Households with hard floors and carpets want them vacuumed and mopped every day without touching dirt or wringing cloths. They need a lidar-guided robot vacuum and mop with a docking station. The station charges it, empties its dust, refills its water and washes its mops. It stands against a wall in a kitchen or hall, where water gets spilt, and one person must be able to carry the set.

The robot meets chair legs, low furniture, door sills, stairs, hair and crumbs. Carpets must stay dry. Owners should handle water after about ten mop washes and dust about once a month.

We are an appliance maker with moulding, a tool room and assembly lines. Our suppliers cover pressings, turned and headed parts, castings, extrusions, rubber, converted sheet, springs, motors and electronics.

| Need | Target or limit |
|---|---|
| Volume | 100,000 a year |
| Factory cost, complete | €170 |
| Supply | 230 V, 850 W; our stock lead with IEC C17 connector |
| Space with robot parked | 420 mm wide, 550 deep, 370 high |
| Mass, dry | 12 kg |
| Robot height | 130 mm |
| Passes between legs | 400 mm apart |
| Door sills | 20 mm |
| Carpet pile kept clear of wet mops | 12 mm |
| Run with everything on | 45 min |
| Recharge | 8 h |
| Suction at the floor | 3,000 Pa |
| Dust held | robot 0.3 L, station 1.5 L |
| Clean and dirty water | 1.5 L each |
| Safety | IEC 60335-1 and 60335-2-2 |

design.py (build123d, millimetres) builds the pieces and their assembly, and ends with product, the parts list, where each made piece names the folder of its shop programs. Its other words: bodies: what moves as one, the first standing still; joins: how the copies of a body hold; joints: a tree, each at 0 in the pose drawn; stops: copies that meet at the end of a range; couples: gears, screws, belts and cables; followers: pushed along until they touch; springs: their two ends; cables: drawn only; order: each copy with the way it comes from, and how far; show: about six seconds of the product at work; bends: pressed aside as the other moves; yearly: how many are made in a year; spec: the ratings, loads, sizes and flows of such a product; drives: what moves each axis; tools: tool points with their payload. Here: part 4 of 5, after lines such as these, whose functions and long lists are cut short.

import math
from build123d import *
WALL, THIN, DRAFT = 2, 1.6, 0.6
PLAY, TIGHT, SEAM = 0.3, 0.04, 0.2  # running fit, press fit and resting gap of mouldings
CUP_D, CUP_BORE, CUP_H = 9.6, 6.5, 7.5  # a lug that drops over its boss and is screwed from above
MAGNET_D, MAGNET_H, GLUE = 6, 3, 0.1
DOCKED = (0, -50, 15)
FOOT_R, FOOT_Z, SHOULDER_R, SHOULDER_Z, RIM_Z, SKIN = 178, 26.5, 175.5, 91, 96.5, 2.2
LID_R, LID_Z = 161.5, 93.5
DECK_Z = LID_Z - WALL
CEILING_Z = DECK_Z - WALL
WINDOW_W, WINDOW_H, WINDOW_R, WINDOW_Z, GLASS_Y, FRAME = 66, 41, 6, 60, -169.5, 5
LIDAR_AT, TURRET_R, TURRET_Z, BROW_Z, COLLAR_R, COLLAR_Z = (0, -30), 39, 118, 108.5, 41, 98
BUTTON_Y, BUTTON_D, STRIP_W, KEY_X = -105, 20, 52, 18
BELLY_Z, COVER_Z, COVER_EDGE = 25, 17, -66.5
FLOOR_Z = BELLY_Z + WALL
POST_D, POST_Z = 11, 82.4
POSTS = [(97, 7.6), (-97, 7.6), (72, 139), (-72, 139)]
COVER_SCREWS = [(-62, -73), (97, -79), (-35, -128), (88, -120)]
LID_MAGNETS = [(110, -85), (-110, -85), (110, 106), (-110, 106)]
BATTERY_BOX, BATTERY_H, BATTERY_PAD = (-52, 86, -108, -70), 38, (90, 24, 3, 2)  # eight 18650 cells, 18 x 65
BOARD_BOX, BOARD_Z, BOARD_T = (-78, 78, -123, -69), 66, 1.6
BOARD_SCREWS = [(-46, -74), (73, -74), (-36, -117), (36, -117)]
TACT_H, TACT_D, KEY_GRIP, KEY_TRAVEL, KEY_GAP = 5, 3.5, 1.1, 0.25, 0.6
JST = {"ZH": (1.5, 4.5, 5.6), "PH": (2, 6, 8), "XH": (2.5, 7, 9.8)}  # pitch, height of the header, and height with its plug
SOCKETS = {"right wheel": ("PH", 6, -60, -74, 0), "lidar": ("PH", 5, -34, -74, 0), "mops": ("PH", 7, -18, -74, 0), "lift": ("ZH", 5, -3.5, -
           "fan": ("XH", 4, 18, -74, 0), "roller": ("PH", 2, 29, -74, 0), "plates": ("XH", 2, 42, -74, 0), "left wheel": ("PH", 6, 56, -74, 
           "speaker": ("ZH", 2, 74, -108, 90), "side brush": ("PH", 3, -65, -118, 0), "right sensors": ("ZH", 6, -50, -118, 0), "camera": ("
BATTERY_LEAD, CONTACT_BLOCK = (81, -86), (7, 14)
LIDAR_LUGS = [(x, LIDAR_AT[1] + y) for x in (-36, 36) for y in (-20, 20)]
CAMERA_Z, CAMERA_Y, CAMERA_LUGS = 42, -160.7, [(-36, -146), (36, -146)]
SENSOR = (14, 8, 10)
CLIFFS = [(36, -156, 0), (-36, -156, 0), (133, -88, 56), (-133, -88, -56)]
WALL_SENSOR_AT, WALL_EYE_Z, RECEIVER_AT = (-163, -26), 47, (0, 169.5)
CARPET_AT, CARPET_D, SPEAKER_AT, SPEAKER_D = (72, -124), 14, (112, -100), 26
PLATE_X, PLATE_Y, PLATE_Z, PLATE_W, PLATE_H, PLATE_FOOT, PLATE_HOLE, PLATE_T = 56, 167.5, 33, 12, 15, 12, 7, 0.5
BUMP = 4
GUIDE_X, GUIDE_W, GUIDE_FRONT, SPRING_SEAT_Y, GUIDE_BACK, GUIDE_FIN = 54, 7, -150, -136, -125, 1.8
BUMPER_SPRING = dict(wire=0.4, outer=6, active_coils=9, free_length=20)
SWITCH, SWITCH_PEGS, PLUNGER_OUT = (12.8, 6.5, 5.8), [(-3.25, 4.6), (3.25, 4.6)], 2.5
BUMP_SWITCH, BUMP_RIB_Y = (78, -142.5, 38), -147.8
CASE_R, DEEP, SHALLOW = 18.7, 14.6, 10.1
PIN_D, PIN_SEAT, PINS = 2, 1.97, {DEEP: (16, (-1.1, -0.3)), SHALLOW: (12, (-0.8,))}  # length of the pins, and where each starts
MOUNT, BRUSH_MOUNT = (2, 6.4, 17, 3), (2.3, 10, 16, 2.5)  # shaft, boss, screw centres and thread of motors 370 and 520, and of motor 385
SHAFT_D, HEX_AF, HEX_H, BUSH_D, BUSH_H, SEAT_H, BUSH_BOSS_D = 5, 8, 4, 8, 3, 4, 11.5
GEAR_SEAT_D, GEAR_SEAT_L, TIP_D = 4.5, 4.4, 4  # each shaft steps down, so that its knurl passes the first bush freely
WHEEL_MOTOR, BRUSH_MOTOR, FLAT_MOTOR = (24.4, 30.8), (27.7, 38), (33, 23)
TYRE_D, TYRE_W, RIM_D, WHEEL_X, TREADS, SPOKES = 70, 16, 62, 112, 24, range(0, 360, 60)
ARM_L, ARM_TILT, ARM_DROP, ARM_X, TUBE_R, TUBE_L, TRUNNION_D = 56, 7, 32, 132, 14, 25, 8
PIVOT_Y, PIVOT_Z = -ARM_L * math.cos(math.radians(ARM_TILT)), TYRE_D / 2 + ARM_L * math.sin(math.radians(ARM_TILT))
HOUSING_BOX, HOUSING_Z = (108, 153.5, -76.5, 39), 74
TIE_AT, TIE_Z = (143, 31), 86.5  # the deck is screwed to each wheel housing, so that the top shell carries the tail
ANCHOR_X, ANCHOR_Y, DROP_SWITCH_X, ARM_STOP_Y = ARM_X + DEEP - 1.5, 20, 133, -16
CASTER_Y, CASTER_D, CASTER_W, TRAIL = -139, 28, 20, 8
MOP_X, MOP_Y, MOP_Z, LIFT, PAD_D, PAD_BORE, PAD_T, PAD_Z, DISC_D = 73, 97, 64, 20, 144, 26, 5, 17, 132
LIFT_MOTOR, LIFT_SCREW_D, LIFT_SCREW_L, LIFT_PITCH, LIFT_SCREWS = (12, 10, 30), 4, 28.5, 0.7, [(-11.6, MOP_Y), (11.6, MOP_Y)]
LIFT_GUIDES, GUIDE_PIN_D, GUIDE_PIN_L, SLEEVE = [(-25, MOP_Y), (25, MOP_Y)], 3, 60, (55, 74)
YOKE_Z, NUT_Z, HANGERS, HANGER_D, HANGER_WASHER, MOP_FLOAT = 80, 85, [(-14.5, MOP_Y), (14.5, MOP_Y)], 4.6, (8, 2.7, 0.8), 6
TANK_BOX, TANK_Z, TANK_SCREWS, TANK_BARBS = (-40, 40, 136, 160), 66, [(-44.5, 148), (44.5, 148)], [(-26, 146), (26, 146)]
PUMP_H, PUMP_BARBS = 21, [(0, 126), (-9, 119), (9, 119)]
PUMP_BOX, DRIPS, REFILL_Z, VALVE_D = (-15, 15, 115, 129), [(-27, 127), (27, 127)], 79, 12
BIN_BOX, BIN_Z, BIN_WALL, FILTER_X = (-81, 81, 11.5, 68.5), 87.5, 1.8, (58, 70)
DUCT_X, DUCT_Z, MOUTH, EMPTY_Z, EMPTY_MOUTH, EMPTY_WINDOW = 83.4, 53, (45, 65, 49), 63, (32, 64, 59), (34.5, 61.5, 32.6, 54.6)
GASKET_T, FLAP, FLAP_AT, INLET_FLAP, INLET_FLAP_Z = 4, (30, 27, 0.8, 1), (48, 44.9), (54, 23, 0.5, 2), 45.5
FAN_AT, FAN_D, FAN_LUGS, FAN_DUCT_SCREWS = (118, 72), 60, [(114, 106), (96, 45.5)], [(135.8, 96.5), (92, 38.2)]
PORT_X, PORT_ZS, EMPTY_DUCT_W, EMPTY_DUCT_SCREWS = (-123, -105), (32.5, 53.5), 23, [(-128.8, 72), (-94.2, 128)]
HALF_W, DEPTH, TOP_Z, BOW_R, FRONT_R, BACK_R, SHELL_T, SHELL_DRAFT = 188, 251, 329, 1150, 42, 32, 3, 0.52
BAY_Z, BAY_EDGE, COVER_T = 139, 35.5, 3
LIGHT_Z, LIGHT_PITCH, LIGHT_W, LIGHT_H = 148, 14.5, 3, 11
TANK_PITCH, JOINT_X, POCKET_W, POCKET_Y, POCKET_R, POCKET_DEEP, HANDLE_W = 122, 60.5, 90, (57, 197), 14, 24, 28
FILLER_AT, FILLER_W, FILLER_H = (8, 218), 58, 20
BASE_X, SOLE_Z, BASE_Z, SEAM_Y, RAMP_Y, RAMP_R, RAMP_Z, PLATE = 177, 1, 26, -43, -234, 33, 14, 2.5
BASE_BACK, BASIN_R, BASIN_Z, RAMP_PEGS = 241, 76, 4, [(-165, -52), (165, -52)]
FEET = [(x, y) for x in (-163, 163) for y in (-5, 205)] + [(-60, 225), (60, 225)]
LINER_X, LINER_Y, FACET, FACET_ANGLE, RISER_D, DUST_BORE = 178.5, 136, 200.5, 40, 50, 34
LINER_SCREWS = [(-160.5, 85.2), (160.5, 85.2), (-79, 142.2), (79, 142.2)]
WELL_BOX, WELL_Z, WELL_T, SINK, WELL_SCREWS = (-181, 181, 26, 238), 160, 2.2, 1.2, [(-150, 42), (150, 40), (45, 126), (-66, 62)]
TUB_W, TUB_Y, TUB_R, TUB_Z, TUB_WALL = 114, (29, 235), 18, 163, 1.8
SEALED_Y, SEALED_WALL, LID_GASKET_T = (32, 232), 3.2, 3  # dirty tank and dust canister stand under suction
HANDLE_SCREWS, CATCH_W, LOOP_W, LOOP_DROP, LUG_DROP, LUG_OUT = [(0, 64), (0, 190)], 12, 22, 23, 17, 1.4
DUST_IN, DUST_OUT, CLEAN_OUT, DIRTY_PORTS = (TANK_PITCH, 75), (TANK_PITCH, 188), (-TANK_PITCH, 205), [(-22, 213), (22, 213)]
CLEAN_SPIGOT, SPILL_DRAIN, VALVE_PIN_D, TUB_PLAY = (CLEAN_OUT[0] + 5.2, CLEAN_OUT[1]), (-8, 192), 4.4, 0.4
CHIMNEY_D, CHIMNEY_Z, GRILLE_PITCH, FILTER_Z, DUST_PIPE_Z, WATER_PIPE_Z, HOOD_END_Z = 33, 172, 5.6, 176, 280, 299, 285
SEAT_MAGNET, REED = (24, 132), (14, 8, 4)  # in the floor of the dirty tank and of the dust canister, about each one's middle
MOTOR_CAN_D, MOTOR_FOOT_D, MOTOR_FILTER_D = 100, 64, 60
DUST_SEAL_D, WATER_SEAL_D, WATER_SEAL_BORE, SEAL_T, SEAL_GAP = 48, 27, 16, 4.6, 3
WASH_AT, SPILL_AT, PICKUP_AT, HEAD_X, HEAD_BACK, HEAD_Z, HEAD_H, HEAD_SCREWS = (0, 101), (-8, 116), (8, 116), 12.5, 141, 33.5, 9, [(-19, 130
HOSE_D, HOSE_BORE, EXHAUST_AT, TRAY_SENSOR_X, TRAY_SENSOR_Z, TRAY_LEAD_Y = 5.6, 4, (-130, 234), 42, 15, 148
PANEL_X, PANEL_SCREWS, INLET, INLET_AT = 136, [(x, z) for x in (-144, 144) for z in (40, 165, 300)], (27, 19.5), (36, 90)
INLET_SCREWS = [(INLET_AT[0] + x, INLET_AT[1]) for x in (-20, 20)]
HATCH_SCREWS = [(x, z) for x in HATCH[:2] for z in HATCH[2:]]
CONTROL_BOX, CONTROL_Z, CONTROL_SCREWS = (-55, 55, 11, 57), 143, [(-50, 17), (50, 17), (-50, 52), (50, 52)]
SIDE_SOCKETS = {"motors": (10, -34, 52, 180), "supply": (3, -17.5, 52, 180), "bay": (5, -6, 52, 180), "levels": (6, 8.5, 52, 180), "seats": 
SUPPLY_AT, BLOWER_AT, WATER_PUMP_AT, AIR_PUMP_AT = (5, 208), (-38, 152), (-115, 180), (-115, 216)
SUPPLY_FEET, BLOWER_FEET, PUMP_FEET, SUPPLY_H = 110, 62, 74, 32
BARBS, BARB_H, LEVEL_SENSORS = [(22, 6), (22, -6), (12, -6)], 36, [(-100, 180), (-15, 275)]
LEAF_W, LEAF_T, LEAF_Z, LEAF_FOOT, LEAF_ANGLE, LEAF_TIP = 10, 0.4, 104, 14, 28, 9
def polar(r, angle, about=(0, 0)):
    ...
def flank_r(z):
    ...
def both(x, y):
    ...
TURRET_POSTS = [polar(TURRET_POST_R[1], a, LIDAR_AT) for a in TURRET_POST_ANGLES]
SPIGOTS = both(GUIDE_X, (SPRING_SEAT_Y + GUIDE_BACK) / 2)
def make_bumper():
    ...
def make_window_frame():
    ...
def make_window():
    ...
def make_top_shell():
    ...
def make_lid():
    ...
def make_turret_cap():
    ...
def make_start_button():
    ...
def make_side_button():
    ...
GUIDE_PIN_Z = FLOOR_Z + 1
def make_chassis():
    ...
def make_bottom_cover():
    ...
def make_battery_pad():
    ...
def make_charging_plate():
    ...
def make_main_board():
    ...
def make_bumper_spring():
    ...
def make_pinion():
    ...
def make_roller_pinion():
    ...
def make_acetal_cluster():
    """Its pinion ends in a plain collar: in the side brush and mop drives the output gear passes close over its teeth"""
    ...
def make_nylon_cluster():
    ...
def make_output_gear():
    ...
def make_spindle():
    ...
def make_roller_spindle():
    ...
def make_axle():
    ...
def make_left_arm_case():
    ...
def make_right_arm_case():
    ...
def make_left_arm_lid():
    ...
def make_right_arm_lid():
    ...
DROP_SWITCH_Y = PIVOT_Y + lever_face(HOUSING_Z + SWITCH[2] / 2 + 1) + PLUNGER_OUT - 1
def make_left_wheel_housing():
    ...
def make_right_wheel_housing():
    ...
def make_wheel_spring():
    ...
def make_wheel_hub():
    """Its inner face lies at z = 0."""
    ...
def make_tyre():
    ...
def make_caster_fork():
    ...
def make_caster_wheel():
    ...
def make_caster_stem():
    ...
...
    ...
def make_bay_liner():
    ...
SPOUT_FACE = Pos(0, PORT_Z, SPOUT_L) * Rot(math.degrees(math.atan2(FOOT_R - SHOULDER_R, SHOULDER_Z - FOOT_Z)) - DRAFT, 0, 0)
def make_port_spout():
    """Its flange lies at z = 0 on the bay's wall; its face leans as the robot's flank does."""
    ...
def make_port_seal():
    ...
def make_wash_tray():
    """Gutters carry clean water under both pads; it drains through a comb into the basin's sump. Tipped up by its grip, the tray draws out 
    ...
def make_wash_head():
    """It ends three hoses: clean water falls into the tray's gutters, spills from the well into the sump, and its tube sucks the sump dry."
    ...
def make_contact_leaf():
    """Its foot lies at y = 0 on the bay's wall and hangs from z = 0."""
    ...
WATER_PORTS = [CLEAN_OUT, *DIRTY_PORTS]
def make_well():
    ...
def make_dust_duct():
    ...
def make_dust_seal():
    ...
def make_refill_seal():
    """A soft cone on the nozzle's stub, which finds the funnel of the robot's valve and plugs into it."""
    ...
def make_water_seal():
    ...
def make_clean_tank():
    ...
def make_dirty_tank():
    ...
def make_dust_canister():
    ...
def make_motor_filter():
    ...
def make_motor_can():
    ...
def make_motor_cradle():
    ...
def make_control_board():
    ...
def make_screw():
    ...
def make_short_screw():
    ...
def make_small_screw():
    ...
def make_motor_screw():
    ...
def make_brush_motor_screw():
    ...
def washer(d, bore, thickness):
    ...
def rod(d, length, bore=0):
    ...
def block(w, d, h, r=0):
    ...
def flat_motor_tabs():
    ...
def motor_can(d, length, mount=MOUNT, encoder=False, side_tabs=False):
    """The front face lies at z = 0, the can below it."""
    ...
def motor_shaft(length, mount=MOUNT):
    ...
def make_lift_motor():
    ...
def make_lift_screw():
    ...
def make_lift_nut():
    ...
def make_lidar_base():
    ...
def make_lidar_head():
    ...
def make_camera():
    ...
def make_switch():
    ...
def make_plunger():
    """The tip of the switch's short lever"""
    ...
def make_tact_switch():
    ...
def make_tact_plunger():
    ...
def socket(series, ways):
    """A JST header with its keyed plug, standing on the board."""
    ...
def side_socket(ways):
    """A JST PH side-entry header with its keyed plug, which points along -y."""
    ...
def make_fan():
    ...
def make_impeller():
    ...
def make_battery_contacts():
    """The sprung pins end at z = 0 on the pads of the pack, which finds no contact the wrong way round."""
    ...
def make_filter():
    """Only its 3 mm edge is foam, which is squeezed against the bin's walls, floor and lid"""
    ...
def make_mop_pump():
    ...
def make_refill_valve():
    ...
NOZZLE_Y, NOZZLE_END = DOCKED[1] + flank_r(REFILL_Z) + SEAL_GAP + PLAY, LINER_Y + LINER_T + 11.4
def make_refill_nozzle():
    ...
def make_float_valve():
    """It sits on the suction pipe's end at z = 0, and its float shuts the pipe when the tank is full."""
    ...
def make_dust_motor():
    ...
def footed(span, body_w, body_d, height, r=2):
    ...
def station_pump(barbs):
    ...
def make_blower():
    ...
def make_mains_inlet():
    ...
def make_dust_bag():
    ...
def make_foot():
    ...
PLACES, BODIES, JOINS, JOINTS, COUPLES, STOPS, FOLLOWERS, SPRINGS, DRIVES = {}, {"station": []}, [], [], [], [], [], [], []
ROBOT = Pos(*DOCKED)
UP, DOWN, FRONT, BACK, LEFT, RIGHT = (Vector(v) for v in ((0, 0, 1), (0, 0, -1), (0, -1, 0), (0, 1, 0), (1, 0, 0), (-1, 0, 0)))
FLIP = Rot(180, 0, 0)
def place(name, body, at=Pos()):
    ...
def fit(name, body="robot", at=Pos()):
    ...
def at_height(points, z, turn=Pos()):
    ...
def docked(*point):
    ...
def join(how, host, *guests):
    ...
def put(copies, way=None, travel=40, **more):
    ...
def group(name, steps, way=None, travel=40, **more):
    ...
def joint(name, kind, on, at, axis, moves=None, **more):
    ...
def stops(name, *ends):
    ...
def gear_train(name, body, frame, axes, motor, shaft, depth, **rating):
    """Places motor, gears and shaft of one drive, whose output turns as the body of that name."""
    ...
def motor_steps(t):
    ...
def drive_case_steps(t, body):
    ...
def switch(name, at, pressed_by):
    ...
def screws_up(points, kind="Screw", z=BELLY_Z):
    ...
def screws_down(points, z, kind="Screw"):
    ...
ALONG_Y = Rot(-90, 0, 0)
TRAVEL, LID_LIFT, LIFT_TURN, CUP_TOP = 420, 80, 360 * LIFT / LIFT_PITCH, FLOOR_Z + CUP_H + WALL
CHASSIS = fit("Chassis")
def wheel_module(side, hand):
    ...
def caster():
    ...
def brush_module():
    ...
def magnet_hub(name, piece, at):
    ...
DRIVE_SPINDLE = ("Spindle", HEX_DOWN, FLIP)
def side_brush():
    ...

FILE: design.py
def mop_module():
    at = Pos(0, MOP_Y, FLOOR_Z)
    joint("mop lift", "slide", "robot", docked(0, MOP_Y, YOKE_Z), DOWN, "lift yoke", range=[0, LIFT])
    joint("mop float", "slide", "lift yoke", docked(0, MOP_Y, MOP_Z), UP, "mop carrier", range=[0, MOP_FLOAT], after={"lift screw": LIFT_TURN})
    joint("lift screw", "hinge", "robot", docked(0, MOP_Y, MOP_Z), UP)
    carrier, yoke, nut = fit("Mop carrier", "mop carrier"), fit("Lift yoke", "lift yoke"), fit("Lift nut", "lift yoke", Pos(0, MOP_Y, NUT_Z))
    motor, screw = fit("Lift motor", "robot", at), fit("Lift screw", "lift screw", at * Pos(0, 0, LIFT_MOTOR[2]))
    pins = [fit("Guide pin", "robot", p) for p in at_height(LIFT_GUIDES, GUIDE_PIN_Z)]
    springs = [fit("Mop spring", "lift yoke", p) for p in at_height(HANGERS, MOP_Z + WALL)]
    keepers = [fit("Hanger washer", "lift yoke", p) for p in at_height(HANGERS, MOP_Z - HANGER_WASHER[2])]
    keeper_screws = [fit("Small screw", "lift yoke", p) for p in at_height(HANGERS, MOP_Z - HANGER_WASHER[2], FLIP)]
    SPRINGS.extend({"copy": spring, "from": ["mop carrier", docked(*p, MOP_Z + WALL)], "to": ["lift yoke", docked(*p, YOKE_Z)]} for spring, p in zip(springs, HANGERS))
    join("press", yoke, nut)  # the knurled insert is melted in
    join("press", CHASSIS, *pins)  # they are shut in between chassis and top shell
    COUPLES.append({"follows": "mop lift", "drive": "lift screw", "ratio": LIFT_PITCH / 360, "between": [nut, screw]})
    DRIVES.append({"joint": "lift screw", "by": [motor, screw], "rated": 0.006, "peak": 0.008, "speed": 4800})
    # The lift finds its upper stop once, held to 8 mN m (19 N) by its driver, and then counts its encoder; the lead screw locks itself.
    # Fully down, the pads would reach 3 mm below the floor, so the carrier floats in the middle of its travel
    cap = fit("Lift cap", "robot", at)
    stops("mop lift", (0, yoke, "Top shell-1"), (LIFT, yoke, cap))
    stops("mop float", (0, carrier, keepers[0]), (MOP_FLOAT, carrier, yoke))
    steps, discs_on = [put(carrier)], []
    for name, frame in zip(("left mop", "right mop"), MOP_FRAMES):
        t = gear_train(name, "mop carrier", frame, DRIVE_AXES, "Flat motor", DRIVE_SPINDLE, DEEP, rated=0.19, peak=0.6, speed=1020)
        steps += motor_steps(t) + group(f"{name} gears", drive_case_steps(t, "mop carrier"), DOWN, 20) + [put(t["lid screws"], UP, 15)]
        hub_at = Pos(frame.origin.X, MOP_Y, MOP_HUB_Z)
        mop_disc, magnet = magnet_hub(name, "Mop disc", hub_at)
        cloth = fit("Mop pad", name, hub_at * Pos(0, 0, PAD_TOP - PAD_T))
        join("magnet", t["shaft"], magnet)
        join("glue", mop_disc, cloth)
        discs_on += group(name, [put(mop_disc), put(magnet, UP, 15), put(cloth, DOWN, 15)], DOWN, 30)
    steps += [put(springs, UP, 20), *group("lift yoke", [put(yoke), put(nut, UP, 15)], UP, 30), put(keepers, DOWN, 15), put(keeper_screws, DOWN, 15)]
    return [put([motor, screw], UP, 30), put(cap, UP, 65), put(screws_down(LIFT_SCREWS, CUP_TOP), UP, 30), put(pins, UP, 20), *group("mop unit", steps, UP, 70)], discs_on


def air_and_water():
    fan_duct, duct = fit("Fan duct"), fit("Emptying duct")
    gaskets = [fit(kind, "robot", Pos(s * DUCT_X, 0, FLOOR_Z) * Rot(0, s * DRAFT, 0) * Plane.YZ.location * Pos(0, -FLOOR_Z, -GASKET_T * (s > 0)))
               for kind, s in (("Duct gasket", 1), ("Emptying gasket", -1))]
    fan, impeller = (fit(n, b, Pos(*FAN_AT, DUCT_Z)) for n, b in (("Fan", "robot"), ("Impeller", "fan")))
    joint("fan", "hinge", "robot", docked(*FAN_AT, DUCT_Z), UP)
    DRIVES.append({"joint": "fan", "by": [fan, impeller], "rated": 0.015, "peak": 0.03, "speed": 108000})
    tank, tank_lid, pump = fit("Water tank"), fit("Water tank lid"), fit("Mop pump", "robot", Pos(0, 0, FLOOR_Z))
    join("glue", fan_duct, gaskets[0])
    join("glue", duct, gaskets[1])
    join("weld", tank, tank_lid)
    join("glue", CHASSIS, pump)
    return [*group("fan duct", [put(fan_duct), put(gaskets[0], RIGHT, 10)], UP, 70), *group("emptying duct", [put(duct), put(gaskets[1], LEFT, 10)], UP, 70),
            put(screws_down(FAN_DUCT_SCREWS + EMPTY_DUCT_SCREWS, CUP_TOP), UP, 50), put([fan, impeller], UP, 40), put(screws_down(FAN_LUGS, DUCT_Z + WALL), UP, 40),
            *group("water tank", [put(tank), put(tank_lid, UP, 45)], UP, 70), put(screws_down(TANK_SCREWS, TANK_Z, "Small screw"), UP, 20), put(pump, UP, 60)]


def sensors():
    on_floor = lambda x, y, turn=0: Pos(x, y, FLOOR_Z) * Rot(0, 0, turn)
    seated = [fit("Cliff sensor", "robot", on_floor(*c)) for c in CLIFFS]
    seated += [fit(n, "robot", on_floor(*at)) for n, at in (("Dock receiver", RECEIVER_AT), ("Wall sensor", (*WALL_SENSOR_AT, 90)), ("Carpet sensor", CARPET_AT), ("Speaker", SPEAKER_AT))]
    join("glue", CHASSIS, *seated)
    plates = [fit("Charging plate", "robot", at) for at in at_height(both(PLATE_X, PLATE_Y), PLATE_Z)]
    return [put(seated, UP, 60), put(plates, UP, 20), put(screws_down(both(PLATE_X, PLATE_Y - PLATE_HOLE), PLATE_Z + PLATE_T, "Short screw"), UP, 25),
            put(fit("Camera"), UP, 20), put(screws_down(CAMERA_LUGS, CAMERA_Z + WALL), UP, 45)]


def socket_name(name):
    series, ways = SOCKETS[name][:2]
    return "Battery socket" if name == "battery" else f"Socket {ways}" if series == "PH" else f"{series} socket {ways}"


def main_board():
    board = fit("Main board", "robot", Pos(0, 0, BOARD_Z))
    keys, plungers, buttons = [], [], []
    for name, cap, x in (("home key", "Side button", -KEY_X), ("start key", "Start button", 0), ("spot key", "Side button", KEY_X)):
        at = Pos(x, BUTTON_Y, BOARD_Z + BOARD_T)
        keys.append(fit("Tact switch", "robot", at))
        plungers.append(fit("Tact plunger", name, at))
        buttons.append(fit(cap, name, Pos(0, BUTTON_Y) * Rot(0, 0, 180 * (x < 0))))
        joint(name, "slide", "robot", docked(x, BUTTON_Y, LID_Z), DOWN, range=[0, KEY_TRAVEL], holds_by="hand")  # the switch's own dome lifts the key again
        join("press", plungers[-1], buttons[-1])  # its flange under the deck keeps it on
    sockets = [fit(socket_name(name), "robot", Pos(x, y, BOARD_Z + BOARD_T) * Rot(0, 0, turn)) for name, (_, _, x, y, turn) in SOCKETS.items()]
    join("solder", board, *keys, *sockets)
    return [*group("main board", [put(board), put(sockets, UP, 10), *(put(unit, UP, 10) for unit in zip(keys, plungers))], UP, 30),
            put(screws_down(BOARD_SCREWS, BOARD_Z + BOARD_T, "Small screw"), UP, 20), *(put(button, UP, 30) for button in buttons)]


def bumper_unit():
    bumper, frame, window = (fit(n, "bumper") for n in ("Bumper", "Window frame", "Window"))
    joint("bumper", "slide", "robot", docked(0, -FOOT_R, WINDOW_Z), BACK, range=[0, BUMP])  # a glancing blow skews it in the play of its guides
    join("glue", frame, bumper, window)
    stops("bumper", (0, bumper, CHASSIS), (BUMP, bumper, CHASSIS))
    steps, springs = [], []
    for hand, (x, y) in zip(("left", "right"), both(*BUMP_SWITCH[:2])):
        unit = switch(f"{hand} bumper switch", Pos(x, y, BUMP_SWITCH[2]), bumper)
        join("glue", CHASSIS, unit[0])
        steps.append(put(unit, UP, 15))
    z = POST_Z + BUMPER_SPRING["outer"] / 2 + 0.05
    for x, _ in SPIGOTS:
        springs.append(fit("Bumper spring", "robot", Pos(x, GUIDE_FRONT + 0.08, z) * ALONG_Y))
        SPRINGS.append({"copy": springs[-1], "from": ["bumper", docked(x, GUIDE_FRONT, z)], "to": ["robot", docked(x, SPRING_SEAT_Y, z)]})
    return steps + group("bumper", [put(bumper), put(frame, FRONT, 15), put(window, BACK, 15)], UP, 80) + [put(springs, UP, 15)]


def top_unit():
    shell, cap = fit("Top shell"), fit("Turret cap", "robot", Pos(*LIDAR_AT))
    base, head = fit("Lidar", "robot", Pos(*LIDAR_AT)), fit("Lidar head", "lidar", Pos(*LIDAR_AT) * Rot(0, 0, 46))
    joint("lidar", "hinge", "robot", docked(*LIDAR_AT, LID_Z), UP)
    DRIVES.append({"joint": "lidar", "by": [base, head], "rated": 0.005, "peak": 0.02, "speed": 2160})
    magnets = [fit("Magnet", "robot", at) for at in at_height(LID_MAGNETS, DECK_Z - 2 * MAGNET_H - SEAM)]
    refill = fit("Refill valve", "robot", Pos(0, flank_r(REFILL_Z), REFILL_Z) * ALONG_Y)
    lid, lid_magnets = fit("Lid", "lid"), [fit("Magnet", "lid", at) for at in at_height(LID_MAGNETS, DECK_Z - MAGNET_H)]
    joint("lid", "slide", "robot", docked(0, 0, LID_Z), UP, range=[0, LID_LIFT], lifts_off=True, comes_out=True, after={"travel": TRAVEL})  # four pairs of magnets hold it down
    join("glue", shell, refill, *magnets)
    join("glue", lid, *lid_magnets)
    steps = [put(shell), put(magnets, UP, 10), put(refill, FRONT, 10), put(cap, UP, 15), put(screws_up(TURRET_POSTS, "Small screw", CEILING_Z), DOWN, 15),
             put([base, head], DOWN, 60), put(screws_up(LIDAR_LUGS, z=POST_Z - WALL), DOWN, 30)]
    screws = [put(screws_up(POSTS + SPIGOTS, z=POST_Z - WALL), DOWN, 70), put(screws_down(both(*TIE_AT), TIE_Z + WALL), UP, 20)]
    return [*group("top", steps, UP, 75), *screws], group("lid", [put(lid), put(lid_magnets, DOWN, 10)], UP, 30)


def dust_bin():
    box, lid = fit("Bin", "bin"), fit("Bin lid", "bin")
    pleats = fit("Filter", "bin")
    flap = fit("Bin flap", "bin", FLAP_SEAT)
    inlet_flap = fit("Inlet flap", "bin", Pos(0, BIN_BOX[2] + BIN_WALL + bin_inset(INLET_FLAP_Z), INLET_FLAP_Z) * Rot(DRAFT, 0, 0) * ALONG_Y)
    joint("bin", "slide", "robot", docked(0, 40, BIN_Z), UP, range=[0, 70], lifts_off=True, comes_out=True, after={"travel": TRAVEL, "lid": LID_LIFT})
    join("snap", box, lid)
    # Both flaps are glued along their top edges only. The robot's suction opens the inlet and shuts the emptying window; the station's opens both; at rest they keep the dirt in
    join("glue", box, flap, inlet_flap)
    return group("bin", [put(box), put(flap, RIGHT, 10), put(inlet_flap, path=[[0, 10, 0], [0, 0, 60]]), put(pleats, UP, 65), put(lid, UP, 20)], UP, 75)


def robot():
    (brush_in, roller_in), (side_in, side_on), (mops_in, mops_on), (top_on, lid_on) = brush_module(), side_brush(), mop_module(), top_unit()
    x0, x1, y0, y1 = BATTERY_BOX
    battery = fit("Battery", "robot", Pos((x0 + x1) / 2, (y0 + y1) / 2, COVER_Z + WALL))
    foam = fit("Battery pad", "robot", Pos((x0 + x1) / 2 + 14, (y0 + y1) / 2, COVER_Z + WALL + BATTERY_H - 1))
    contacts = fit("Battery contacts", "robot", Pos(*BATTERY_LEAD, COVER_Z + WALL + BATTERY_H))
    join("glue", CHASSIS, foam, contacts)
    underside = [put(foam, DOWN, 45), put(battery, DOWN, 45), put(fit("Bottom cover"), DOWN, 25), put(screws_up(COVER_SCREWS, z=BELLY_Z - WALL), DOWN, 20)]
    return [put(CHASSIS), put(contacts, DOWN, 45), *caster(), *sensors(), *brush_in, *wheel_module(1, "left"), *wheel_module(-1, "right"), *side_in, *air_and_water(), *mops_in, *main_board(),
            *bumper_unit(), *top_on, *underside, *roller_in, *side_on, *mops_on, *dust_bin(), *lid_on]


def fixed(name, *places):
    return [place(name, "station", at) for at in places or [Pos()]]


def sealed_screws(body, places):
    return [place("Sealing washer", body, at) for at in places], [place("Stainless screw", body, at * Pos(0, 0, 1)) for at in places]


def container(name, k, tub_name, lid_name):
    at = Pos(k * TANK_PITCH, 0, 0)
    box, lid, handle = (place(n, name, at) for n in (tub_name, lid_name, "Dark handle" if k > 0 else "Handle"))
    washers, screws = sealed_screws(name, [at * p for p in at_height(HANDLE_SCREWS, POCKET_Z - WALL, FLIP)])
    joint(name, "slide", "station", (k * TANK_PITCH, DEPTH / 2, TOP_Z), UP, range=[0, 175], loose=True)
    join("weld" if k < 0 else "snap", box, lid)
    inside, top = [], [put(lid), put(handle, UP, 30), put(washers, DOWN, 25), put(screws, DOWN, 25)]
    if k < 0:
        poppet, cap = place("Tank valve", name, Pos(*CLEAN_OUT, TUB_Z)), place("Filler cap", name, at * Pos(*FILLER_AT, TOP_Z - 2))
        join("glue", box, poppet)
        join("press", lid, cap)
        inside, top = [put(poppet, UP, 175)], top + [put(cap, UP, 15)]
    else:
        gasket = place("Lid gasket", name, at * Pos(0, 0, LID_UNDER - LID_GASKET_T))
        join("glue", lid, gasket)
        top.append(put(gasket, DOWN, 30))
        magnet = place("Magnet", name, at * Pos(*SEAT_MAGNET, TUB_Z))
        join("glue", box, magnet)
        inside = [put(magnet, DOWN, 10)]
    if k == 0:
        shutoff = place("Float valve", name, Pos(*DIRTY_PORTS[0], WATER_PIPE_Z))
        join("glue", box, shutoff)
        inside.append(put(shutoff, UP, 45))
    if k > 0:
        foam, bag = place("Motor filter", name, Pos(*DUST_OUT, FILTER_Z)), place("Dust bag", name, at)
        join("press", box, foam, bag)
        inside += [put(foam, UP, 175), put(bag, UP, 150)]
    return group(name, [put(box), *inside, *group(f"{name} lid", top, UP, 50)], UP, 180)


def well_back(z):
    return WELL_BOX[3] + WELL_T - (LEDGE_Z - z) * math.tan(math.radians(DRAFT))


def basin_back(z):
    return MOP_Y + DOCKED[1] + BASIN_R + PLATE - (BASE_Z - z) * math.tan(math.radians(DRAFT))

def station():
    (base,), (liner,), (shell,), (well,), (duct,), (ramp,), (tray,) = (fixed(n) for n in ("Base", "Bay liner", "Station shell", "Well", "Dust duct", "Ramp", "Wash tray"))
    feet = fixed("Foot", *at_height(FEET, SOLE_Z + WALL))
    on_wall = lambda x, z: Pos(x, liner_y(z), z) * Rot(DRAFT, 0, 0)
    leaves = fixed("Contact leaf", *(on_wall(x, LEAF_Z) for x, _ in LEAF_SCREWS))
    leaf_screws = fixed("Short screw", *(Pos(x, liner_y(z) - LEAF_T - 0.02, z) * Rot(90, 0, 0) for x, z in LEAF_SCREWS))
    (nozzle,), (refill_seal,) = (fixed(n, Pos(0, NOZZLE_Y, NOZZLE_Z) * Rot(90, 0, 0)) for n in ("Refill nozzle", "Refill seal"))
    beacon = fixed("Beacon", Pos(0, liner_y(BEACON_Z) - 1, BEACON_Z) * ALONG_Y)
    inward = Vector(*polar(-1, PORT_ANGLE), 0)
    facet = Plane((*polar(FACET + 0.27, PORT_ANGLE, DOCKED), 0), x_dir=UP.cross(inward), z_dir=inward).location * Rot(DRAFT, 0, 0)
    (spout,), (seal,) = fixed("Port spout", facet), fixed("Port seal", facet * SPOUT_FACE)
    rings = fixed("Dust seal", Pos(*RISER_AT, BAY_Z), Pos(*DUST_OUT, WELL_Z - WELL_T - SEAL_GAP - WALL - SEAL_T), Pos(*DUST_OUT, WELL_Z - WELL_T - SEAL_GAP), *at_height([DUST_IN, DUST_OUT], WELL_Z))
    washers = fixed("Water seal", *at_height(WATER_PORTS, WELL_Z))
    (can,), (cradle,), (motor,) = fixed("Motor can", Pos(*DUST_OUT)), fixed("Motor cradle", Pos(*DUST_OUT, BASE_Z)), fixed("Dust motor", Pos(*DUST_OUT, BASE_Z + 6))
    units = [fixed(n, Pos(*at, BASE_Z))[0] for n, at in (("Supply", SUPPLY_AT), ("Blower", BLOWER_AT), ("Water pump", WATER_PUMP_AT), ("Air pump", AIR_PUMP_AT))]
    guides = fixed("Light guide", *(Plane((x, shell_inset(LIGHT_Z) + SHELL_T + x * x / BOW_R / 1.3, LIGHT_Z), x_dir=LEFT, z_dir=FRONT).location * Rot(SHELL_DRAFT, 0, 0) for x in LIGHTS))
    (panel,), inlet = fixed("Rear panel", PANEL_FRAME.location), fixed("Mains inlet", PANEL_FRAME.location * Pos(*INLET_AT, -SHELL_T))
    panel_screws = fixed("Screw", *(PANEL_FRAME.location * at for at in at_height(PANEL_SCREWS, -SHELL_T, FLIP)))
    inlet_screws = fixed("Screw", *(PANEL_FRAME.location * at for at in at_height(INLET_SCREWS, -SHELL_T - WALL, FLIP)))
    (cover,) = fixed("Service cover", PANEL_FRAME.location)
    cover_screws = fixed("Screw", *(PANEL_FRAME.location * at for at in at_height(HATCH_SCREWS, -SHELL_T, FLIP)))
    levels = fixed("Level sensor", *(Pos(x, well_back(z), z) * Rot(-90 - DRAFT, 0, 0) for x, z in LEVEL_SENSORS))
    (tray_level,) = fixed("Level sensor", Pos(TRAY_SENSOR_X, basin_back(TRAY_SENSOR_Z), TRAY_SENSOR_Z) * Rot(-90 - DRAFT, 0, 0))
    reeds = fixed("Reed switch", *(Pos(k * TANK_PITCH + SEAT_MAGNET[0], SEAT_MAGNET[1], WELL_Z - WELL_T) * FLIP for k in (0, 1)))
    (head,) = fixed("Wash head")
    (board,) = fixed("Control board", Pos(0, 0, CONTROL_Z))
    sockets = [place(f"Side socket {ways}", "station", Pos(x, y, CONTROL_Z + BOARD_T) * Rot(0, 0, turn)) for ways, x, y, turn in SIDE_SOCKETS.values()]
    join("solder", board, *sockets)
    join("glue", base, *feet, tray_level)
    join("glue", liner, *beacon, nozzle, spout, rings[0])
    join("press", nozzle, refill_seal)
    join("glue", spout, seal)
    join("glue", can, *rings[1:3])
    join("glue", well, *rings[3:], *washers, *levels, *reeds)
    join("press", cradle, motor)
    join("glue", shell, *guides)
    join("weld", well, duct)
    join("rests", base, ramp, tray)
    bay = [put(liner), put(leaves, FRONT, 15), put(leaf_screws, FRONT, 15), put(beacon, BACK, 25), put(nozzle, FRONT, 25), put(refill_seal, FRONT, 10),
           put(spout, inward, 15), put(seal, inward, 10), put(rings[0], UP, 10),
           *group("control board", [put(board), put(sockets, UP, 10)], UP, 20), put(fixed("Small screw", *at_height(CONTROL_SCREWS, CONTROL_Z + BOARD_T)), UP, 20)]
    sleeve = [put(shell), put(guides, BACK, 10), put(panel, FRONT, 20), put(panel_screws, BACK, 15), put(inlet, BACK, 25), put(inlet_screws, BACK, 15)]
    return [put(base), put(feet, DOWN, 10), put(tray_level, DOWN, 30), put(tray, UP, 30), put(head, UP, 40), put(fixed("Stainless screw", *at_height(HEAD_SCREWS, BASE_Z + WALL)), UP, 20),
            *group("bay", bay, UP, 30), put(cradle, UP, 20), put(motor, UP, 20),
            *group("motor can", [put(can), put(rings[1], DOWN, 135), put(rings[2], UP, 10)], UP, 130),
            put(fixed("Screw", *at_height(LINER_SCREWS + MOTOR_CAN_SCREWS, BASE_Z + CUP_H + WALL)), UP, 130),
            put(units, UP, 130), put(fixed("Screw", *at_height(UNIT_SCREWS, BASE_Z + WALL)), UP, 130), *group("sleeve", sleeve, UP, 170),
            *group("well", [put(well), put(duct, DOWN, 15), put(rings[3:] + washers, UP, 175), put(reeds, DOWN, 15)], UP, 195),
            *(put(part, UP, 180) for part in sealed_screws("station", at_height(WELL_SCREWS, WELL_Z - SINK))),
            put(levels, BACK, 20), put(cover, BACK, 10), put(cover_screws, BACK, 15), put(ramp, UP, 20),
            *container("clean tank", -1, "Clean tank", "Clean tank lid"), *container("dirty tank", 0, "Dirty tank", "Dirty tank lid"), *container("dust canister", 1, "Dust canister", "Dust lid")]


ORDER = station() + group("robot", robot(), FRONT, TRAVEL)


# ---------------------------------------------------------------- leads and hoses
# Hoses stand among the cables; they are pushed onto barbs and tied, or bonded into the well's sockets
TWIN, HOSE = ("#b03a2e rubber", "black rubber"), ("white rubber",)


def lead(d, cores, corners, body="robot", ends=None):
    """Cores that lie side by side along straight runs with rounded corners; ends: the terminal that each goes on to, with slack."""
    origin, points = Vector(DOCKED) if body == "robot" else Vector(), [Vector(p) for p in corners]
    ways = [(b - a).normalized() for a, b in zip(points, points[1:])]
    side = ways[0].cross(ways[1] if ways[1:] else UP).normalized()
    stations = [(points[0], ways[0], side)]
    for corner, before, after in zip(points[1:], ways, ways[1:]):
        angle = before.get_angle(after)
        reach = (2.5 + 0.8 * len(cores)) * d * math.tan(math.radians(angle / 2))
        stations.append((corner - before * reach, before, side))
        side = side.rotate(Axis((0, 0, 0), before.cross(after)), angle) if angle > 0.01 else side
        stations.append((corner + after * reach, after, side))
    stations.append((points[-1], ways[-1], side))
    stations[1:] = [b for a, b in zip(stations, stations[1:]) if (b[0] - a[0]).length > 0.5]
    rounded = lambda v: [round(c, 3) for c in v]
    ends = ends and sorted(ends, key=lambda end: side.dot(Vector(end[1])))
    cables = []
    for k, finish in enumerate(cores):
        through = [(body, at + across * (k - (len(cores) - 1) / 2) * d, way) for at, way, across in stations] + ([ends[k]] if ends else [])
        cables.append({"d": d, "finish": finish, "through": [[on, rounded(origin + at), rounded(Vector(way).normalized())] for on, at, way in through]})
    return cables


def plug(name, shift, z):
    """From the top of a plug on the main board up to the height of the lead's run."""
    series, _, x, y, turn = SOCKETS[name]
    at = polar(shift, turn, (x, y))
    return [(*at, BOARD_Z + BOARD_T + JST[series][2]), (*at, z)]


def down_to(x, y, z, end):
    return [(x, y, z), (x, y, end)]


def aft(x, z, y):
    """Along the lane beside the bin."""
    return [(x, -60, z), (x, y, z)]


def terminals(body, motor, k, tabs, way):
    return [(body, (ROBOT.inverse() * PLACES[motor][k] * Pos(*tab)).position, way) for tab in tabs]


def robot_leads():
    signal, power, heavy, hose = (0.8, TWIN), (1.1, TWIN), (1.4, TWIN), (2.8, HOSE)
    sensor_top = FLOOR_Z + SENSOR[2]
    end_tabs, side_tabs = [(0, y, -BRUSH_MOTOR[1] - 2.5) for y in (-7, 7)], [(x, y - 2.5, z) for x, y, z in flat_motor_tabs()]
    leads = [lead(2.2, TWIN, plug("battery", 0, 87) + down_to(*BATTERY_LEAD, 87, COVER_Z + WALL + BATTERY_H + 5)),
             lead(*heavy, plug("fan", 0, 83.5) + [(100, -70, 83.5), (FAN_AT[0], -45, 80), (FAN_AT[0], FAN_AT[1] - 21, 80)]),
             lead(*heavy, plug("lidar", 0, 85) + [(-48, -62, 85), (-48, -62, 66), (-48, LIDAR_AT[1] - 12, 66)]),
             lead(*heavy, plug("camera", 0, 85) + [(0, -136, 85), (0, -136, 68), (0, CAMERA_Y + 12, 68)]),
             lead(*power, plug("side brush", 0, 83) + [(-78, -104, 83), (-86, -94, 80)], ends=terminals("robot", "Flat motor", 0, side_tabs, DOWN)),
             lead(*power, plug("roller", 0, 83) + [(14, -65.5, 83), (14, -65.5, 64), (14, -58, 61)], ends=terminals("brush", "Brush motor", 0, end_tabs, LEFT)),
             lead(*signal, plug("speaker", 0, 84) + down_to(*SPEAKER_AT, 84, FLOOR_Z + 6)),
             lead(*signal, plug("left sensors", 1, 81) + down_to(CARPET_AT[0], CARPET_AT[1] - 4, 81, FLOOR_Z + 11)),
             lead(*signal, plug("right sensors", -1, 86.5) + [(-118, -100, 86.5), (-122, -62, 76.5), (-122, WALL_SENSOR_AT[1], 76), *down_to(*WALL_SENSOR_AT, 76, FLOOR_Z + 25)]),
             lead(*power, plug("lift", 0, 83) + aft(-87, 80, 75) + down_to(0, 75, 80, 34) + [(0, MOP_Y - LIFT_MOTOR[1] / 2, 34)]),
             lead(*power, plug("mops", 4, 85) + aft(-87, 82.5, 77.5) + [(-34, 77.5, 82.5), (-34, 113, 79), *down_to(-4, 117, 79, FLOOR_Z + 16)]),
             lead(*power, plug("mops", 0, 87.5) + aft(-87, 87.5, 75) + [(10, 75, 87)], ends=terminals("mop carrier", "Flat motor", 1, side_tabs, LEFT)),
             lead(*power, plug("mops", -4, 87.5) + aft(87, 87.5, 77) + [(-22, 77, 85), (-34, 84, 85)], ends=terminals("mop carrier", "Flat motor", 2, side_tabs, (-1, -0.3, 0))),
             lead(*signal, plug("receiver", 0, 81) + aft(-87, 77.5, 73) + [(-48, 73, 76), (-48, 164, 76), (-22, 168, 50), *down_to(*RECEIVER_AT, 50, sensor_top)]),
             lead(*hose, [(0, flank_r(REFILL_Z) - 18, REFILL_Z), (0, 138, REFILL_Z), (-8, 124, 83), (-26, 124, 86), *down_to(*TANK_BARBS[0], 86, TANK_Z + 7)]),
             lead(*hose, down_to(*TANK_BARBS[1], TANK_Z + 7, 83) + [(18, 126, 83), (12, 126, 68), *down_to(*PUMP_BARBS[0], 62, FLOOR_Z + PUMP_H)])]
    for k, (side, hand) in enumerate(((1, "left"), (-1, "right"))):
        near, far = CLIFFS[k], CLIFFS[k + 2]
        encoder = [(f"{hand} arm", (side * (ARM_X - WALL - WHEEL_MOTOR[1] - 1.5), *polar(WHEEL_MOTOR[0] / 2 - 2, a, (PIVOT_Y, PIVOT_Z))), DOWN) for a in (82, 98)]
        switch_top, plate = (side * DROP_SWITCH_X, DROP_SWITCH_Y + 5), (side * (PLATE_X - 4.5), PLATE_Y - PLATE_HOLE)
        leads += [lead(*heavy, plug(f"{hand} wheel", -2 * side, 83.5) + [(side * 84, -77, 83.5), (side * 99, -73, 82)], ends=encoder),
                  lead(*signal, plug(f"{hand} wheel", 4 * side, 87.6) + [(side * 104, -58, 87.6), (side * 116, switch_top[1], 87.6), *down_to(*switch_top, 87.6, HOUSING_Z + SWITCH[2])]),
                  lead(*signal, plug(f"{hand} sensors", -4 * side, 81) + down_to(near[0] + 5 * side, near[1] - 1, 81, sensor_top)),
                  lead(*signal, plug(f"{hand} sensors", 4 * side, 81) + down_to(*far[:2], 81, sensor_top)),
                  lead(*signal, plug(f"{hand} sensors", 2.5 * side, 80) + [(side * 66, -121, 80), *down_to(side * BUMP_SWITCH[0], BUMP_SWITCH[1] + 3, 80, BUMP_SWITCH[2] + SWITCH[2])]),
                  lead(1.4, TWIN[k:k + 1], plug("plates", -side, 85.3) + aft(87 + 2 * k, 85.3, 75 - 2 * k) + [(side * 44, 75 - 2 * k, 82), (side * 44, 88, 75), (side * 44, 135, 75), *down_to(*plate, 75, PLATE_Z + PLATE_T)]),
                  lead(*hose, down_to(*PUMP_BARBS[k + 1], FLOOR_Z + PUMP_H, 58) + down_to(*DRIPS[k], 58, FLOOR_Z + 6))]
    return sum(leads, [])


def station_leads():
    """The leads of the sensors on the well part at in-line plugs behind the service cover."""
    twin, mains, hose = (1.2, TWIN), (2.6, ("#6b4226 rubber", "#2a62c9 rubber")), (HOSE_D, HOSE)
    plug_z, under_duct, spigot, barb_z = CONTROL_Z + BOARD_T + 2.4, BAY_Z + 1.5, WELL_Z - WELL_T - 12, BASE_Z + BARB_H
    barb = lambda pump, k: (pump[0] + BARBS[k][0], pump[1] + BARBS[k][1])
    into_head = lambda x, z: down_to(x, 168, z, HEAD_Z) + [(x, HEAD_BACK, HEAD_Z)]

    def rearward(name, shift, *corners):
        _, x, y, _ = SIDE_SOCKETS[name]
        return [(x + shift, y + 5.8, plug_z), (x + shift, y + 9, plug_z), (x + shift, y + 17, under_duct), (x + shift, 110, under_duct), *corners]

    routes = []
    for shift, (x, z), run in zip((-3, 0), LEVEL_SENSORS, (240, 242)):
        lane = SIDE_SOCKETS["levels"][1] + shift
        routes.append((twin, rearward("levels", shift, (lane, 125, under_duct), (lane + 3, 150, under_duct), (lane + 3, 230, under_duct), (x, run + 1, under_duct), (x, well_back(z) + 2, z - 7))))
    routes.append((twin, rearward("levels", 3, (TRAY_SENSOR_X - 8, 140, under_duct), *down_to(TRAY_SENSOR_X, TRAY_LEAD_Y, under_duct, TRAY_SENSOR_Z), (TRAY_SENSOR_X, basin_back(TRAY_SENSOR_Z) + 4, TRAY_SENSOR_Z))))
    for k, shift in enumerate((-1.5, 1.5)):
        x, reed_z = k * TANK_PITCH + SEAT_MAGNET[0], WELL_Z - WELL_T - REED[2]
        routes.append((twin, rearward("seats", shift, *([(29, 118, under_duct), (70, 118, under_duct)] if k else []), *down_to(x, SEAT_MAGNET[1], under_duct, reed_z))))
    for shift, (x, y) in ((-7, AIR_PUMP_AT), (-3, WATER_PUMP_AT)):
        routes.append((twin, rearward("motors", shift, (shift - 70, 135, under_duct), *down_to(shift - 70, y, under_duct, BASE_Z + 15), (x + 28, y, BASE_Z + 15))))
    for shift, core, (x, _) in zip((3, -3), TWIN, LEAF_SCREWS):
        routes.append(((1.4, [core]), rearward("bay", shift, (x / 2, 136, under_duct), *down_to(x, 152, under_duct, LEAF_Z - 1), (x, liner_y(LEAF_Z), LEAF_Z - 1))))
    routes += [(twin, rearward("motors", 5, *down_to(*BLOWER_AT, under_duct, BASE_Z + 51))),
               ((1.6, TWIN), rearward("supply", 0, *down_to(-18, 190, under_duct, BASE_Z + SUPPLY_H))),
               (twin, rearward("bay", 0, *down_to(-5, 156, under_duct, BEACON_Z), (-5, liner_y(BEACON_Z) + SENSOR[2] - 1, BEACON_Z))),
               (mains, [(INLET_AT[0], DEPTH - 20, INLET_AT[1]), *down_to(INLET_AT[0], SUPPLY_AT[1], INLET_AT[1], BASE_Z + SUPPLY_H)]),
               (mains, [(SUPPLY_AT[0] + 49, DUST_OUT[1], BASE_Z + 21), (DUST_OUT[0] - MOTOR_FOOT_D / 2, DUST_OUT[1], BASE_Z + 21)]),
               (hose, down_to(*CLEAN_SPIGOT, spigot, 125) + down_to(*barb(WATER_PUMP_AT, 0), 85, barb_z)),
               (hose, down_to(*DIRTY_PORTS[0], spigot, 125) + down_to(*barb(AIR_PUMP_AT, 0), 95, barb_z)),
               (hose, down_to(*barb(AIR_PUMP_AT, 1), barb_z, 88) + down_to(*EXHAUST_AT, 88, BASE_Z + CUP_H)),
               (hose, down_to(*barb(WATER_PUMP_AT, 1), barb_z, NOZZLE_Z) + [(0, 174, NOZZLE_Z), (0, NOZZLE_END, NOZZLE_Z)]),
               (hose, down_to(*barb(WATER_PUMP_AT, 2), barb_z, 110) + [(-50, 165, 110), (-30, 165, 82), *into_head(WASH_AT[0], 82)]),
               (hose, down_to(*SPILL_DRAIN, spigot, 82) + into_head(SPILL_AT[0], 60)),
               (hose, down_to(*DIRTY_PORTS[1], spigot, 120) + into_head(PICKUP_AT[0], 70))]
    return [cable for kind, corners in routes for cable in lead(*kind, corners, "station")]


def copies(name, shape):
    return [at * shape for at in PLACES[name]]


if __name__ == "__main__":
    assembly = Compound(children=[
        *copies("Station shell", make_station_shell()),  # Station shell
        *copies("Rear panel", make_rear_panel()),  # Rear panel
        *copies("Service cover", make_service_cover()),  # Service cover
        *copies("Base", make_base()),  # Base
        *copies("Ramp", make_ramp()),  # Ramp
        *copies("Bay liner", make_bay_liner()),  # Bay liner
        *copies("Well", make_well()),  # Well
        *copies("Wash tray", make_wash_tray()),  # Wash tray
        *copies("Wash head", make_wash_head()),  # Wash head
        *copies("Dust duct", make_dust_duct()),  # Dust duct
        *copies("Motor can", make_motor_can()),  # Motor can
        *copies("Motor cradle", make_motor_cradle()),  # Motor cradle
        *copies("Port spout", make_port_spout()),  # Port spout
        *copies("Port seal", make_port_seal()),  # Port seal
        *copies("Refill seal", make_refill_seal()),  # Refill seal
        *copies("Lid gasket", make_lid_gasket()),  # Lid gasket
        *copies("Dust seal", make_dust_seal()),  # Dust seal
        *copies("Water seal", make_water_seal()),  # Water seal
        *copies("Motor filter", make_motor_filter()),  # Motor filter
        *copies("Light guide", make_light_guide()),  # Light guide
        *copies("Contact leaf", make_contact_leaf()),  # Contact leaf
        *copies("Control board", make_control_board()),  # Control board
        *copies("Clean tank", make_clean_tank()),  # Clean tank
        *copies("Dirty tank", make_dirty_tank()),  # Dirty tank
        *copies("Dust canister", make_dust_canister()),  # Dust canister
        *copies("Clean tank lid", make_clean_tank_lid()),  # Clean tank lid
        *copies("Dirty tank lid", make_dirty_tank_lid()),  # Dirty tank lid
        *copies("Dust lid", make_dust_lid()),  # Dust lid
        *copies("Handle", make_handle()),  # Handle
        *copies("Dark handle", make_handle()),  # Dark handle
        *copies("Filler cap", make_filler_cap()),  # Filler cap
        *copies("Chassis", make_chassis()),  # Chassis
        *copies("Top shell", make_top_shell()),  # Top shell
        *copies("Lid", make_lid()),  # Lid
        *copies("Bumper", make_bumper()),  # Bumper
        *copies("Window frame", make_window_frame()),  # Window frame
        *copies("Window", make_window()),  # Window
        *copies("Turret cap", make_turret_cap()),  # Turret cap
        *copies("Start button", make_start_button()),  # Start button
        *copies("Side button", make_side_button()),  # Side button
        *copies("Bottom cover", make_bottom_cover()),  # Bottom cover
        *copies("Battery pad", make_battery_pad()),  # Battery pad
        *copies("Charging plate", make_charging_plate()),  # Charging plate
        *copies("Main board", make_main_board()),  # Main board
        *copies("Bumper spring", make_bumper_spring()),  # Bumper spring
        *copies("Wheel spring", make_wheel_spring()),  # Wheel spring
        *copies("Mop spring", make_mop_spring()),  # Mop spring
        *copies("Pinion", make_pinion()),  # Pinion
        *copies("Roller pinion", make_roller_pinion()),  # Roller pinion
        *copies("Acetal cluster", make_acetal_cluster()),  # Acetal cluster
        *copies("Nylon cluster", make_nylon_cluster()),  # Nylon cluster
        *copies("Output gear", make_output_gear()),  # Output gear
        *copies("Spindle", make_spindle()),  # Spindle
        *copies("Roller spindle", make_roller_spindle()),  # Roller spindle
        *copies("Axle", make_axle()),  # Axle
        *copies("Left arm case", make_left_arm_case()),  # Left arm case
        *copies("Right arm case", make_right_arm_case()),  # Right arm case
        *copies("Left arm lid", make_left_arm_lid()),  # Left arm lid
        *copies("Right arm lid", make_right_arm_lid()),  # Right arm lid
        *copies("Left wheel housing", make_left_wheel_housing()),  # Left wheel housing
        *copies("Right wheel housing", make_right_wheel_housing()),  # Right wheel housing
        *copies("Wheel hub", make_wheel_hub()),  # Wheel hub
        *copies("Tyre", make_tyre()),  # Tyre
        *copies("Caster fork", make_caster_fork()),  # Caster fork
        *copies("Caster wheel", make_caster_wheel()),  # Caster wheel
        *copies("Caster stem", make_caster_stem()),  # Caster stem
        *copies("Caster pin", make_caster_pin()),  # Caster pin
        *copies("Brush housing", make_brush_housing()),  # Brush housing
        *copies("Brush gear case", make_brush_gear_case()),  # Brush gear case
        *copies("Brush gear lid", make_brush_gear_lid()),  # Brush gear lid
        *copies("Brush guard", make_brush_guard()),  # Brush guard
        *copies("Squeegee", make_squeegee()),  # Squeegee
        *copies("Bellows", make_bellows()),  # Bellows
        *copies("Roller tube", make_roller_tube()),  # Roller tube
        *copies("Roller fins", make_roller_fins()),  # Roller fins
        *copies("Drive plug", make_drive_plug()),  # Drive plug
        *copies("Idle plug", make_idle_plug()),  # Idle plug
        *copies("Roller cap", make_roller_cap()),  # Roller cap
        *copies("Drive case", make_drive_case()),  # Drive case
        *copies("Side drive lid", make_side_drive_lid()),  # Side drive lid
        *copies("Side brush", make_side_brush()),  # Side brush
        *copies("Mop carrier", make_mop_carrier()),  # Mop carrier
        *copies("Lift yoke", make_lift_yoke()),  # Lift yoke
        *copies("Lift cap", make_lift_cap()),  # Lift cap
        *copies("Mop disc", make_mop_disc()),  # Mop disc
        *copies("Mop pad", make_mop_pad()),  # Mop pad
        *copies("Bin", make_bin()),  # Bin
        *copies("Bin lid", make_bin_lid()),  # Bin lid
        *copies("Bin flap", make_bin_flap()),  # Bin flap
        *copies("Inlet flap", make_inlet_flap()),  # Inlet flap
        *copies("Duct gasket", make_duct_gasket()),  # Duct gasket
        *copies("Emptying gasket", make_emptying_gasket()),  # Emptying gasket
        *copies("Fan duct", make_fan_duct()),  # Fan duct
        *copies("Emptying duct", make_emptying_duct()),  # Emptying duct
        *copies("Water tank", make_water_tank()),  # Water tank
        *copies("Water tank lid", make_water_tank_lid()),  # Water tank lid
        *copies("Screw", make_screw()),  # Screw
        *copies("Short screw", make_short_screw()),  # Short screw
        *copies("Small screw", make_small_screw()),  # Small screw
        *copies("Motor screw", make_motor_screw()),  # Motor screw
        *copies("Stainless screw", make_screw()),  # Stainless screw
        *copies("Sealing washer", washer(7.5, 3, 1)),  # Sealing washer
        *copies("Brush motor screw", make_brush_motor_screw()),  # Brush motor screw
        *copies("Washer", washer(7, 3.2, 0.5)),  # Washer
        *copies("Hanger washer", washer(*HANGER_WASHER)),  # Hanger washer
        *copies("Gear pin", rod(PIN_D, PINS[DEEP][0])),  # Gear pin
        *copies("Short gear pin", rod(PIN_D, PINS[SHALLOW][0])),  # Short gear pin
        *copies("Guide pin", rod(GUIDE_PIN_D, GUIDE_PIN_L)),  # Guide pin
        *copies("Roller pin", rod(SHAFT_D, 14)),  # Roller pin
        *copies("Magnet", rod(MAGNET_D, MAGNET_H)),  # Magnet
        *copies("Foot", make_foot()),  # Foot
        *copies("Lift nut", make_lift_nut()),  # Lift nut
        *copies("Bush", rod(BUSH_D, BUSH_H, SHAFT_D + 0.06)),  # Bush
        *copies("Small bush", rod(BUSH_D, BUSH_H, TIP_D + 0.06)),  # Small bush
        *copies("Bristle tuft", make_bristle_tuft()),  # Bristle tuft
        *copies("Wheel motor", motor_can(*WHEEL_MOTOR, encoder=True)),  # Wheel motor
        *copies("Wheel motor shaft", motor_shaft(WHEEL_MOTOR[1])),  # Wheel motor shaft
        *copies("Brush motor", motor_can(*BRUSH_MOTOR, BRUSH_MOUNT)),  # Brush motor
        *copies("Brush motor shaft", motor_shaft(BRUSH_MOTOR[1], BRUSH_MOUNT)),  # Brush motor shaft
        *copies("Flat motor", motor_can(*FLAT_MOTOR, side_tabs=True)),  # Flat motor
        *copies("Flat motor shaft", motor_shaft(FLAT_MOTOR[1])),  # Flat motor shaft
        *copies("Lift motor", make_lift_motor()),  # Lift motor
        *copies("Lift screw", make_lift_screw()),  # Lift screw
        *copies("Lidar", make_lidar_base()),  # Lidar
        *copies("Lidar head", make_lidar_head()),  # Lidar head
        *copies("Fan", make_fan()),  # Fan
        *copies("Impeller", make_impeller()),  # Impeller
        *copies("Microswitch", make_switch()),  # Microswitch
        *copies("Microswitch plunger", make_plunger()),  # Microswitch plunger
        *copies("Tact switch", make_tact_switch()),  # Tact switch
        *copies("Camera", make_camera()),  # Camera
        *copies("Cliff sensor", block(*SENSOR)),  # Cliff sensor
        *copies("Dock receiver", block(*SENSOR)),  # Dock receiver
        *copies("Wall sensor", block(*SENSOR[:2], 25)),  # Wall sensor
        *copies("Carpet sensor", rod(CARPET_D, 11)),  # Carpet sensor
        *copies("Speaker", rod(SPEAKER_D, 6)),  # Speaker
        *copies("Battery", block(BATTERY_BOX[1] - BATTERY_BOX[0], BATTERY_BOX[3] - BATTERY_BOX[2], BATTERY_H, 2)),  # Battery
        *copies("Battery contacts", make_battery_contacts()),  # Battery contacts
        *copies("Filter", make_filter()),  # Filter
        *copies("Mop pump", make_mop_pump()),  # Mop pump
        *copies("Refill valve", make_refill_valve()),  # Refill valve
        *copies("Refill nozzle", make_refill_nozzle()),  # Refill nozzle
        *copies("Tank valve", rod(12, 12, 6)),  # Tank valve
        *copies("Float valve", make_float_valve()),  # Float valve
        *copies("Reed switch", block(*REED, 1)),  # Reed switch
        *copies("Beacon", block(*SENSOR)),  # Beacon
        *copies("Level sensor", block(24, 14, 4, 1)),  # Level sensor
        *copies("Dust motor", make_dust_motor()),  # Dust motor
        *copies("Supply", footed(SUPPLY_FEET, 98, 52, SUPPLY_H)),  # Supply
        *copies("Water pump", station_pump(BARBS)),  # Water pump
        *copies("Air pump", station_pump(BARBS[:2])),  # Air pump
        *copies("Blower", make_blower()),  # Blower
        *copies("Mains inlet", make_mains_inlet()),  # Mains inlet
        *copies("Dust bag", make_dust_bag()),  # Dust bag
        *copies("Socket 2", socket("PH", 2)),  # Socket 2
        *copies("Socket 3", socket("PH", 3)),  # Socket 3
        *copies("Socket 4", socket("PH", 4)),  # Socket 4
        *copies("Socket 5", socket("PH", 5)),  # Socket 5
        *copies("Socket 6", socket("PH", 6)),  # Socket 6
        *copies("Socket 7", socket("PH", 7)),  # Socket 7
        *copies("ZH socket 2", socket("ZH", 2)),  # ZH socket 2
        *copies("ZH socket 4", socket("ZH", 4)),  # ZH socket 4
        *copies("ZH socket 5", socket("ZH", 5)),  # ZH socket 5
        *copies("ZH socket 6", socket("ZH", 6)),  # ZH socket 6
        *copies("XH socket 2", socket("XH", 2)),  # XH socket 2
        *copies("XH socket 4", socket("XH", 4)),  # XH socket 4
        *copies("Battery socket", socket(*SOCKETS["battery"][:2])),  # Battery socket
        *copies("Tact plunger", make_tact_plunger()),  # Tact plunger
        *copies("Side socket 3", side_socket(3)),  # Side socket 3
        *copies("Side socket 4", side_socket(4)),  # Side socket 4
        *copies("Side socket 5", side_socket(5)),  # Side socket 5
        *copies("Side socket 6", side_socket(6)),  # Side socket 6
        *copies("Side socket 10", side_socket(10)),  # Side socket 10
    ])

BLACK, GLOSS, GREY, METALLIC, SILVER = "#262626 plastic", "#1b1b1b plastic", "#555555 plastic", "#707070 paint", "#b4b4b4 plastic"

WHITE, NATURAL, SMOKE, RUBBER, FOAM = "white plastic", "#e6dcc0 plastic", "#8b939b plastic", "black rubber", "#3a3a3a foam"
WHEEL_MOTOR_NAME = "DC motor 370, 14.4 V 4400 rpm, 4 mN m, with knurled shaft and magnetic encoder"
BRUSH_MOTOR_NAME = "DC motor 385, 14.4 V 15500 rpm, 6 mN m, with knurled shaft"
FLAT_MOTOR_NAME = "DC motor 520, 14.4 V 9000 rpm, 5 mN m, with knurled shaft"
LIFT_MOTOR_NAME = "geared DC motor N20 with encoder and M4 lead screw, 14.4 V 1000 rpm, 10 mN m"
LIDAR_NAME = "triangulation lidar unit with belt motor, 5 V 2 W, 8 m"
FAN_NAME = "brushless fan motor with impeller and driver, 14.4 V 30 W, 4000 Pa"
SWITCH_NAME = "microswitch 12.8 x 6.5 x 5.8 with short lever"
TACT_NAME = "tact switch 6 x 6 x 5, surface mount"


def motor_threads(mount, pitch):
    return [{"male": False, "d": mount[3], "pitch": pitch, "from": [x, 0, 0], "to": [x, 0, -4]} for x, _ in both(mount[2] / 2, 0)]


def made(name, material, finish, **more):
    return {name: {"folder": name.lower().replace(" ", "_"), "material": material, "finish": finish, **more}}


def bought(name, finish, grams, material=None, **more):
    return {"bought": name, "finish": finish, "grams": grams, **({"material": material} if material else {}), **more}


SHOW_TRAVEL = 140
WHEEL_TURN, CASTER_TURN = (math.degrees(2 * SHOW_TRAVEL / d) for d in (TYRE_D, CASTER_D))
product = {
    "name": "Lidar vacuum and mop robot with washing and emptying station",
    "yearly": 100000,
    "pieces": {  # foam: soft skinned polyurethane for seals, about 4 kPa at a third of squeeze, and open-cell for the motor filter
        **made("Station shell", "ABS", METALLIC),
        **made("Rear panel", "ABS V0", GREY),
        **made("Service cover", "ABS V0", GREY),
        **made("Base", "ABS V0", GLOSS),
        **made("Ramp", "ABS", GLOSS),
        **made("Bay liner", "ABS V0", BLACK),
        **made("Well", "ABS V0", GREY),
        **made("Wash tray", "ABS", GREY),
        **made("Wash head", "ABS", GREY),
        **made("Dust duct", "ABS V0", GREY),
        **made("Motor can", "ABS V0", GREY),
        **made("Motor cradle", "rubber EPDM", RUBBER),
        **made("Port spout", "ABS", BLACK),
        **made("Port seal", "foam", FOAM),
        **made("Refill seal", "rubber EPDM", RUBBER),
        **made("Lid gasket", "foam", FOAM),
        **made("Dust seal", "foam", FOAM),
        **made("Water seal", "foam", FOAM),
        **made("Motor filter", "foam", FOAM),
        **made("Light guide", "PC", "#3fae6a plastic"),
        **made("Contact leaf", "phosphor bronze", "nickel", flexible=True),
        **made("Control board", "FR4", "green plastic"),
        **made("Clean tank", "ABS", SMOKE),
        **made("Dirty tank", "ABS", SMOKE),
        **made("Dust canister", "ABS", GREY),
        **made("Clean tank lid", "ABS", SILVER),
        **made("Dirty tank lid", "ABS", SILVER),
        **made("Dust lid", "ABS", GREY),
        **made("Handle", "ABS", SILVER),
        **made("Dark handle", "ABS", GREY, folder="handle"),
        **made("Filler cap", "TPE", "#3d6fd0 plastic"),
        **made("Chassis", "ABS", BLACK),
        **made("Top shell", "ABS", BLACK),
        **made("Lid", "ABS", BLACK),
        **made("Bumper", "ABS", BLACK),
        **made("Window frame", "ABS", BLACK),
        **made("Window", "PC", "clear"),
        **made("Turret cap", "ABS", BLACK),
        **made("Start button", "ABS", SILVER),
        **made("Side button", "ABS", SILVER),
        **made("Bottom cover", "ABS", BLACK),
        **made("Battery pad", "foam", FOAM),
        **made("Charging plate", "brass C260", "nickel"),
        **made("Main board", "FR4", "green plastic"),
        **made("Bumper spring", "stainless steel 304", "stainless steel"),
        **made("Wheel spring", "stainless steel 304", "stainless steel"),
        **made("Mop spring", "stainless steel 304", "stainless steel"),
        **made("Pinion", "PA6", NATURAL),
        **made("Roller pinion", "PA6", NATURAL),
        **made("Acetal cluster", "acetal (POM)", WHITE),
        **made("Nylon cluster", "PA6", NATURAL),
        **made("Output gear", "acetal (POM)", WHITE),
        **made("Spindle", "cold-heading steel C10C", "zinc steel"),
        **made("Roller spindle", "cold-heading steel C10C", "zinc steel"),
        **made("Axle", "cold-heading steel C10C", "zinc steel"),
        **made("Left arm case", "ABS", BLACK),
        **made("Right arm case", "ABS", BLACK),
        **made("Left arm lid", "ABS", BLACK),
        **made("Right arm lid", "ABS", BLACK),
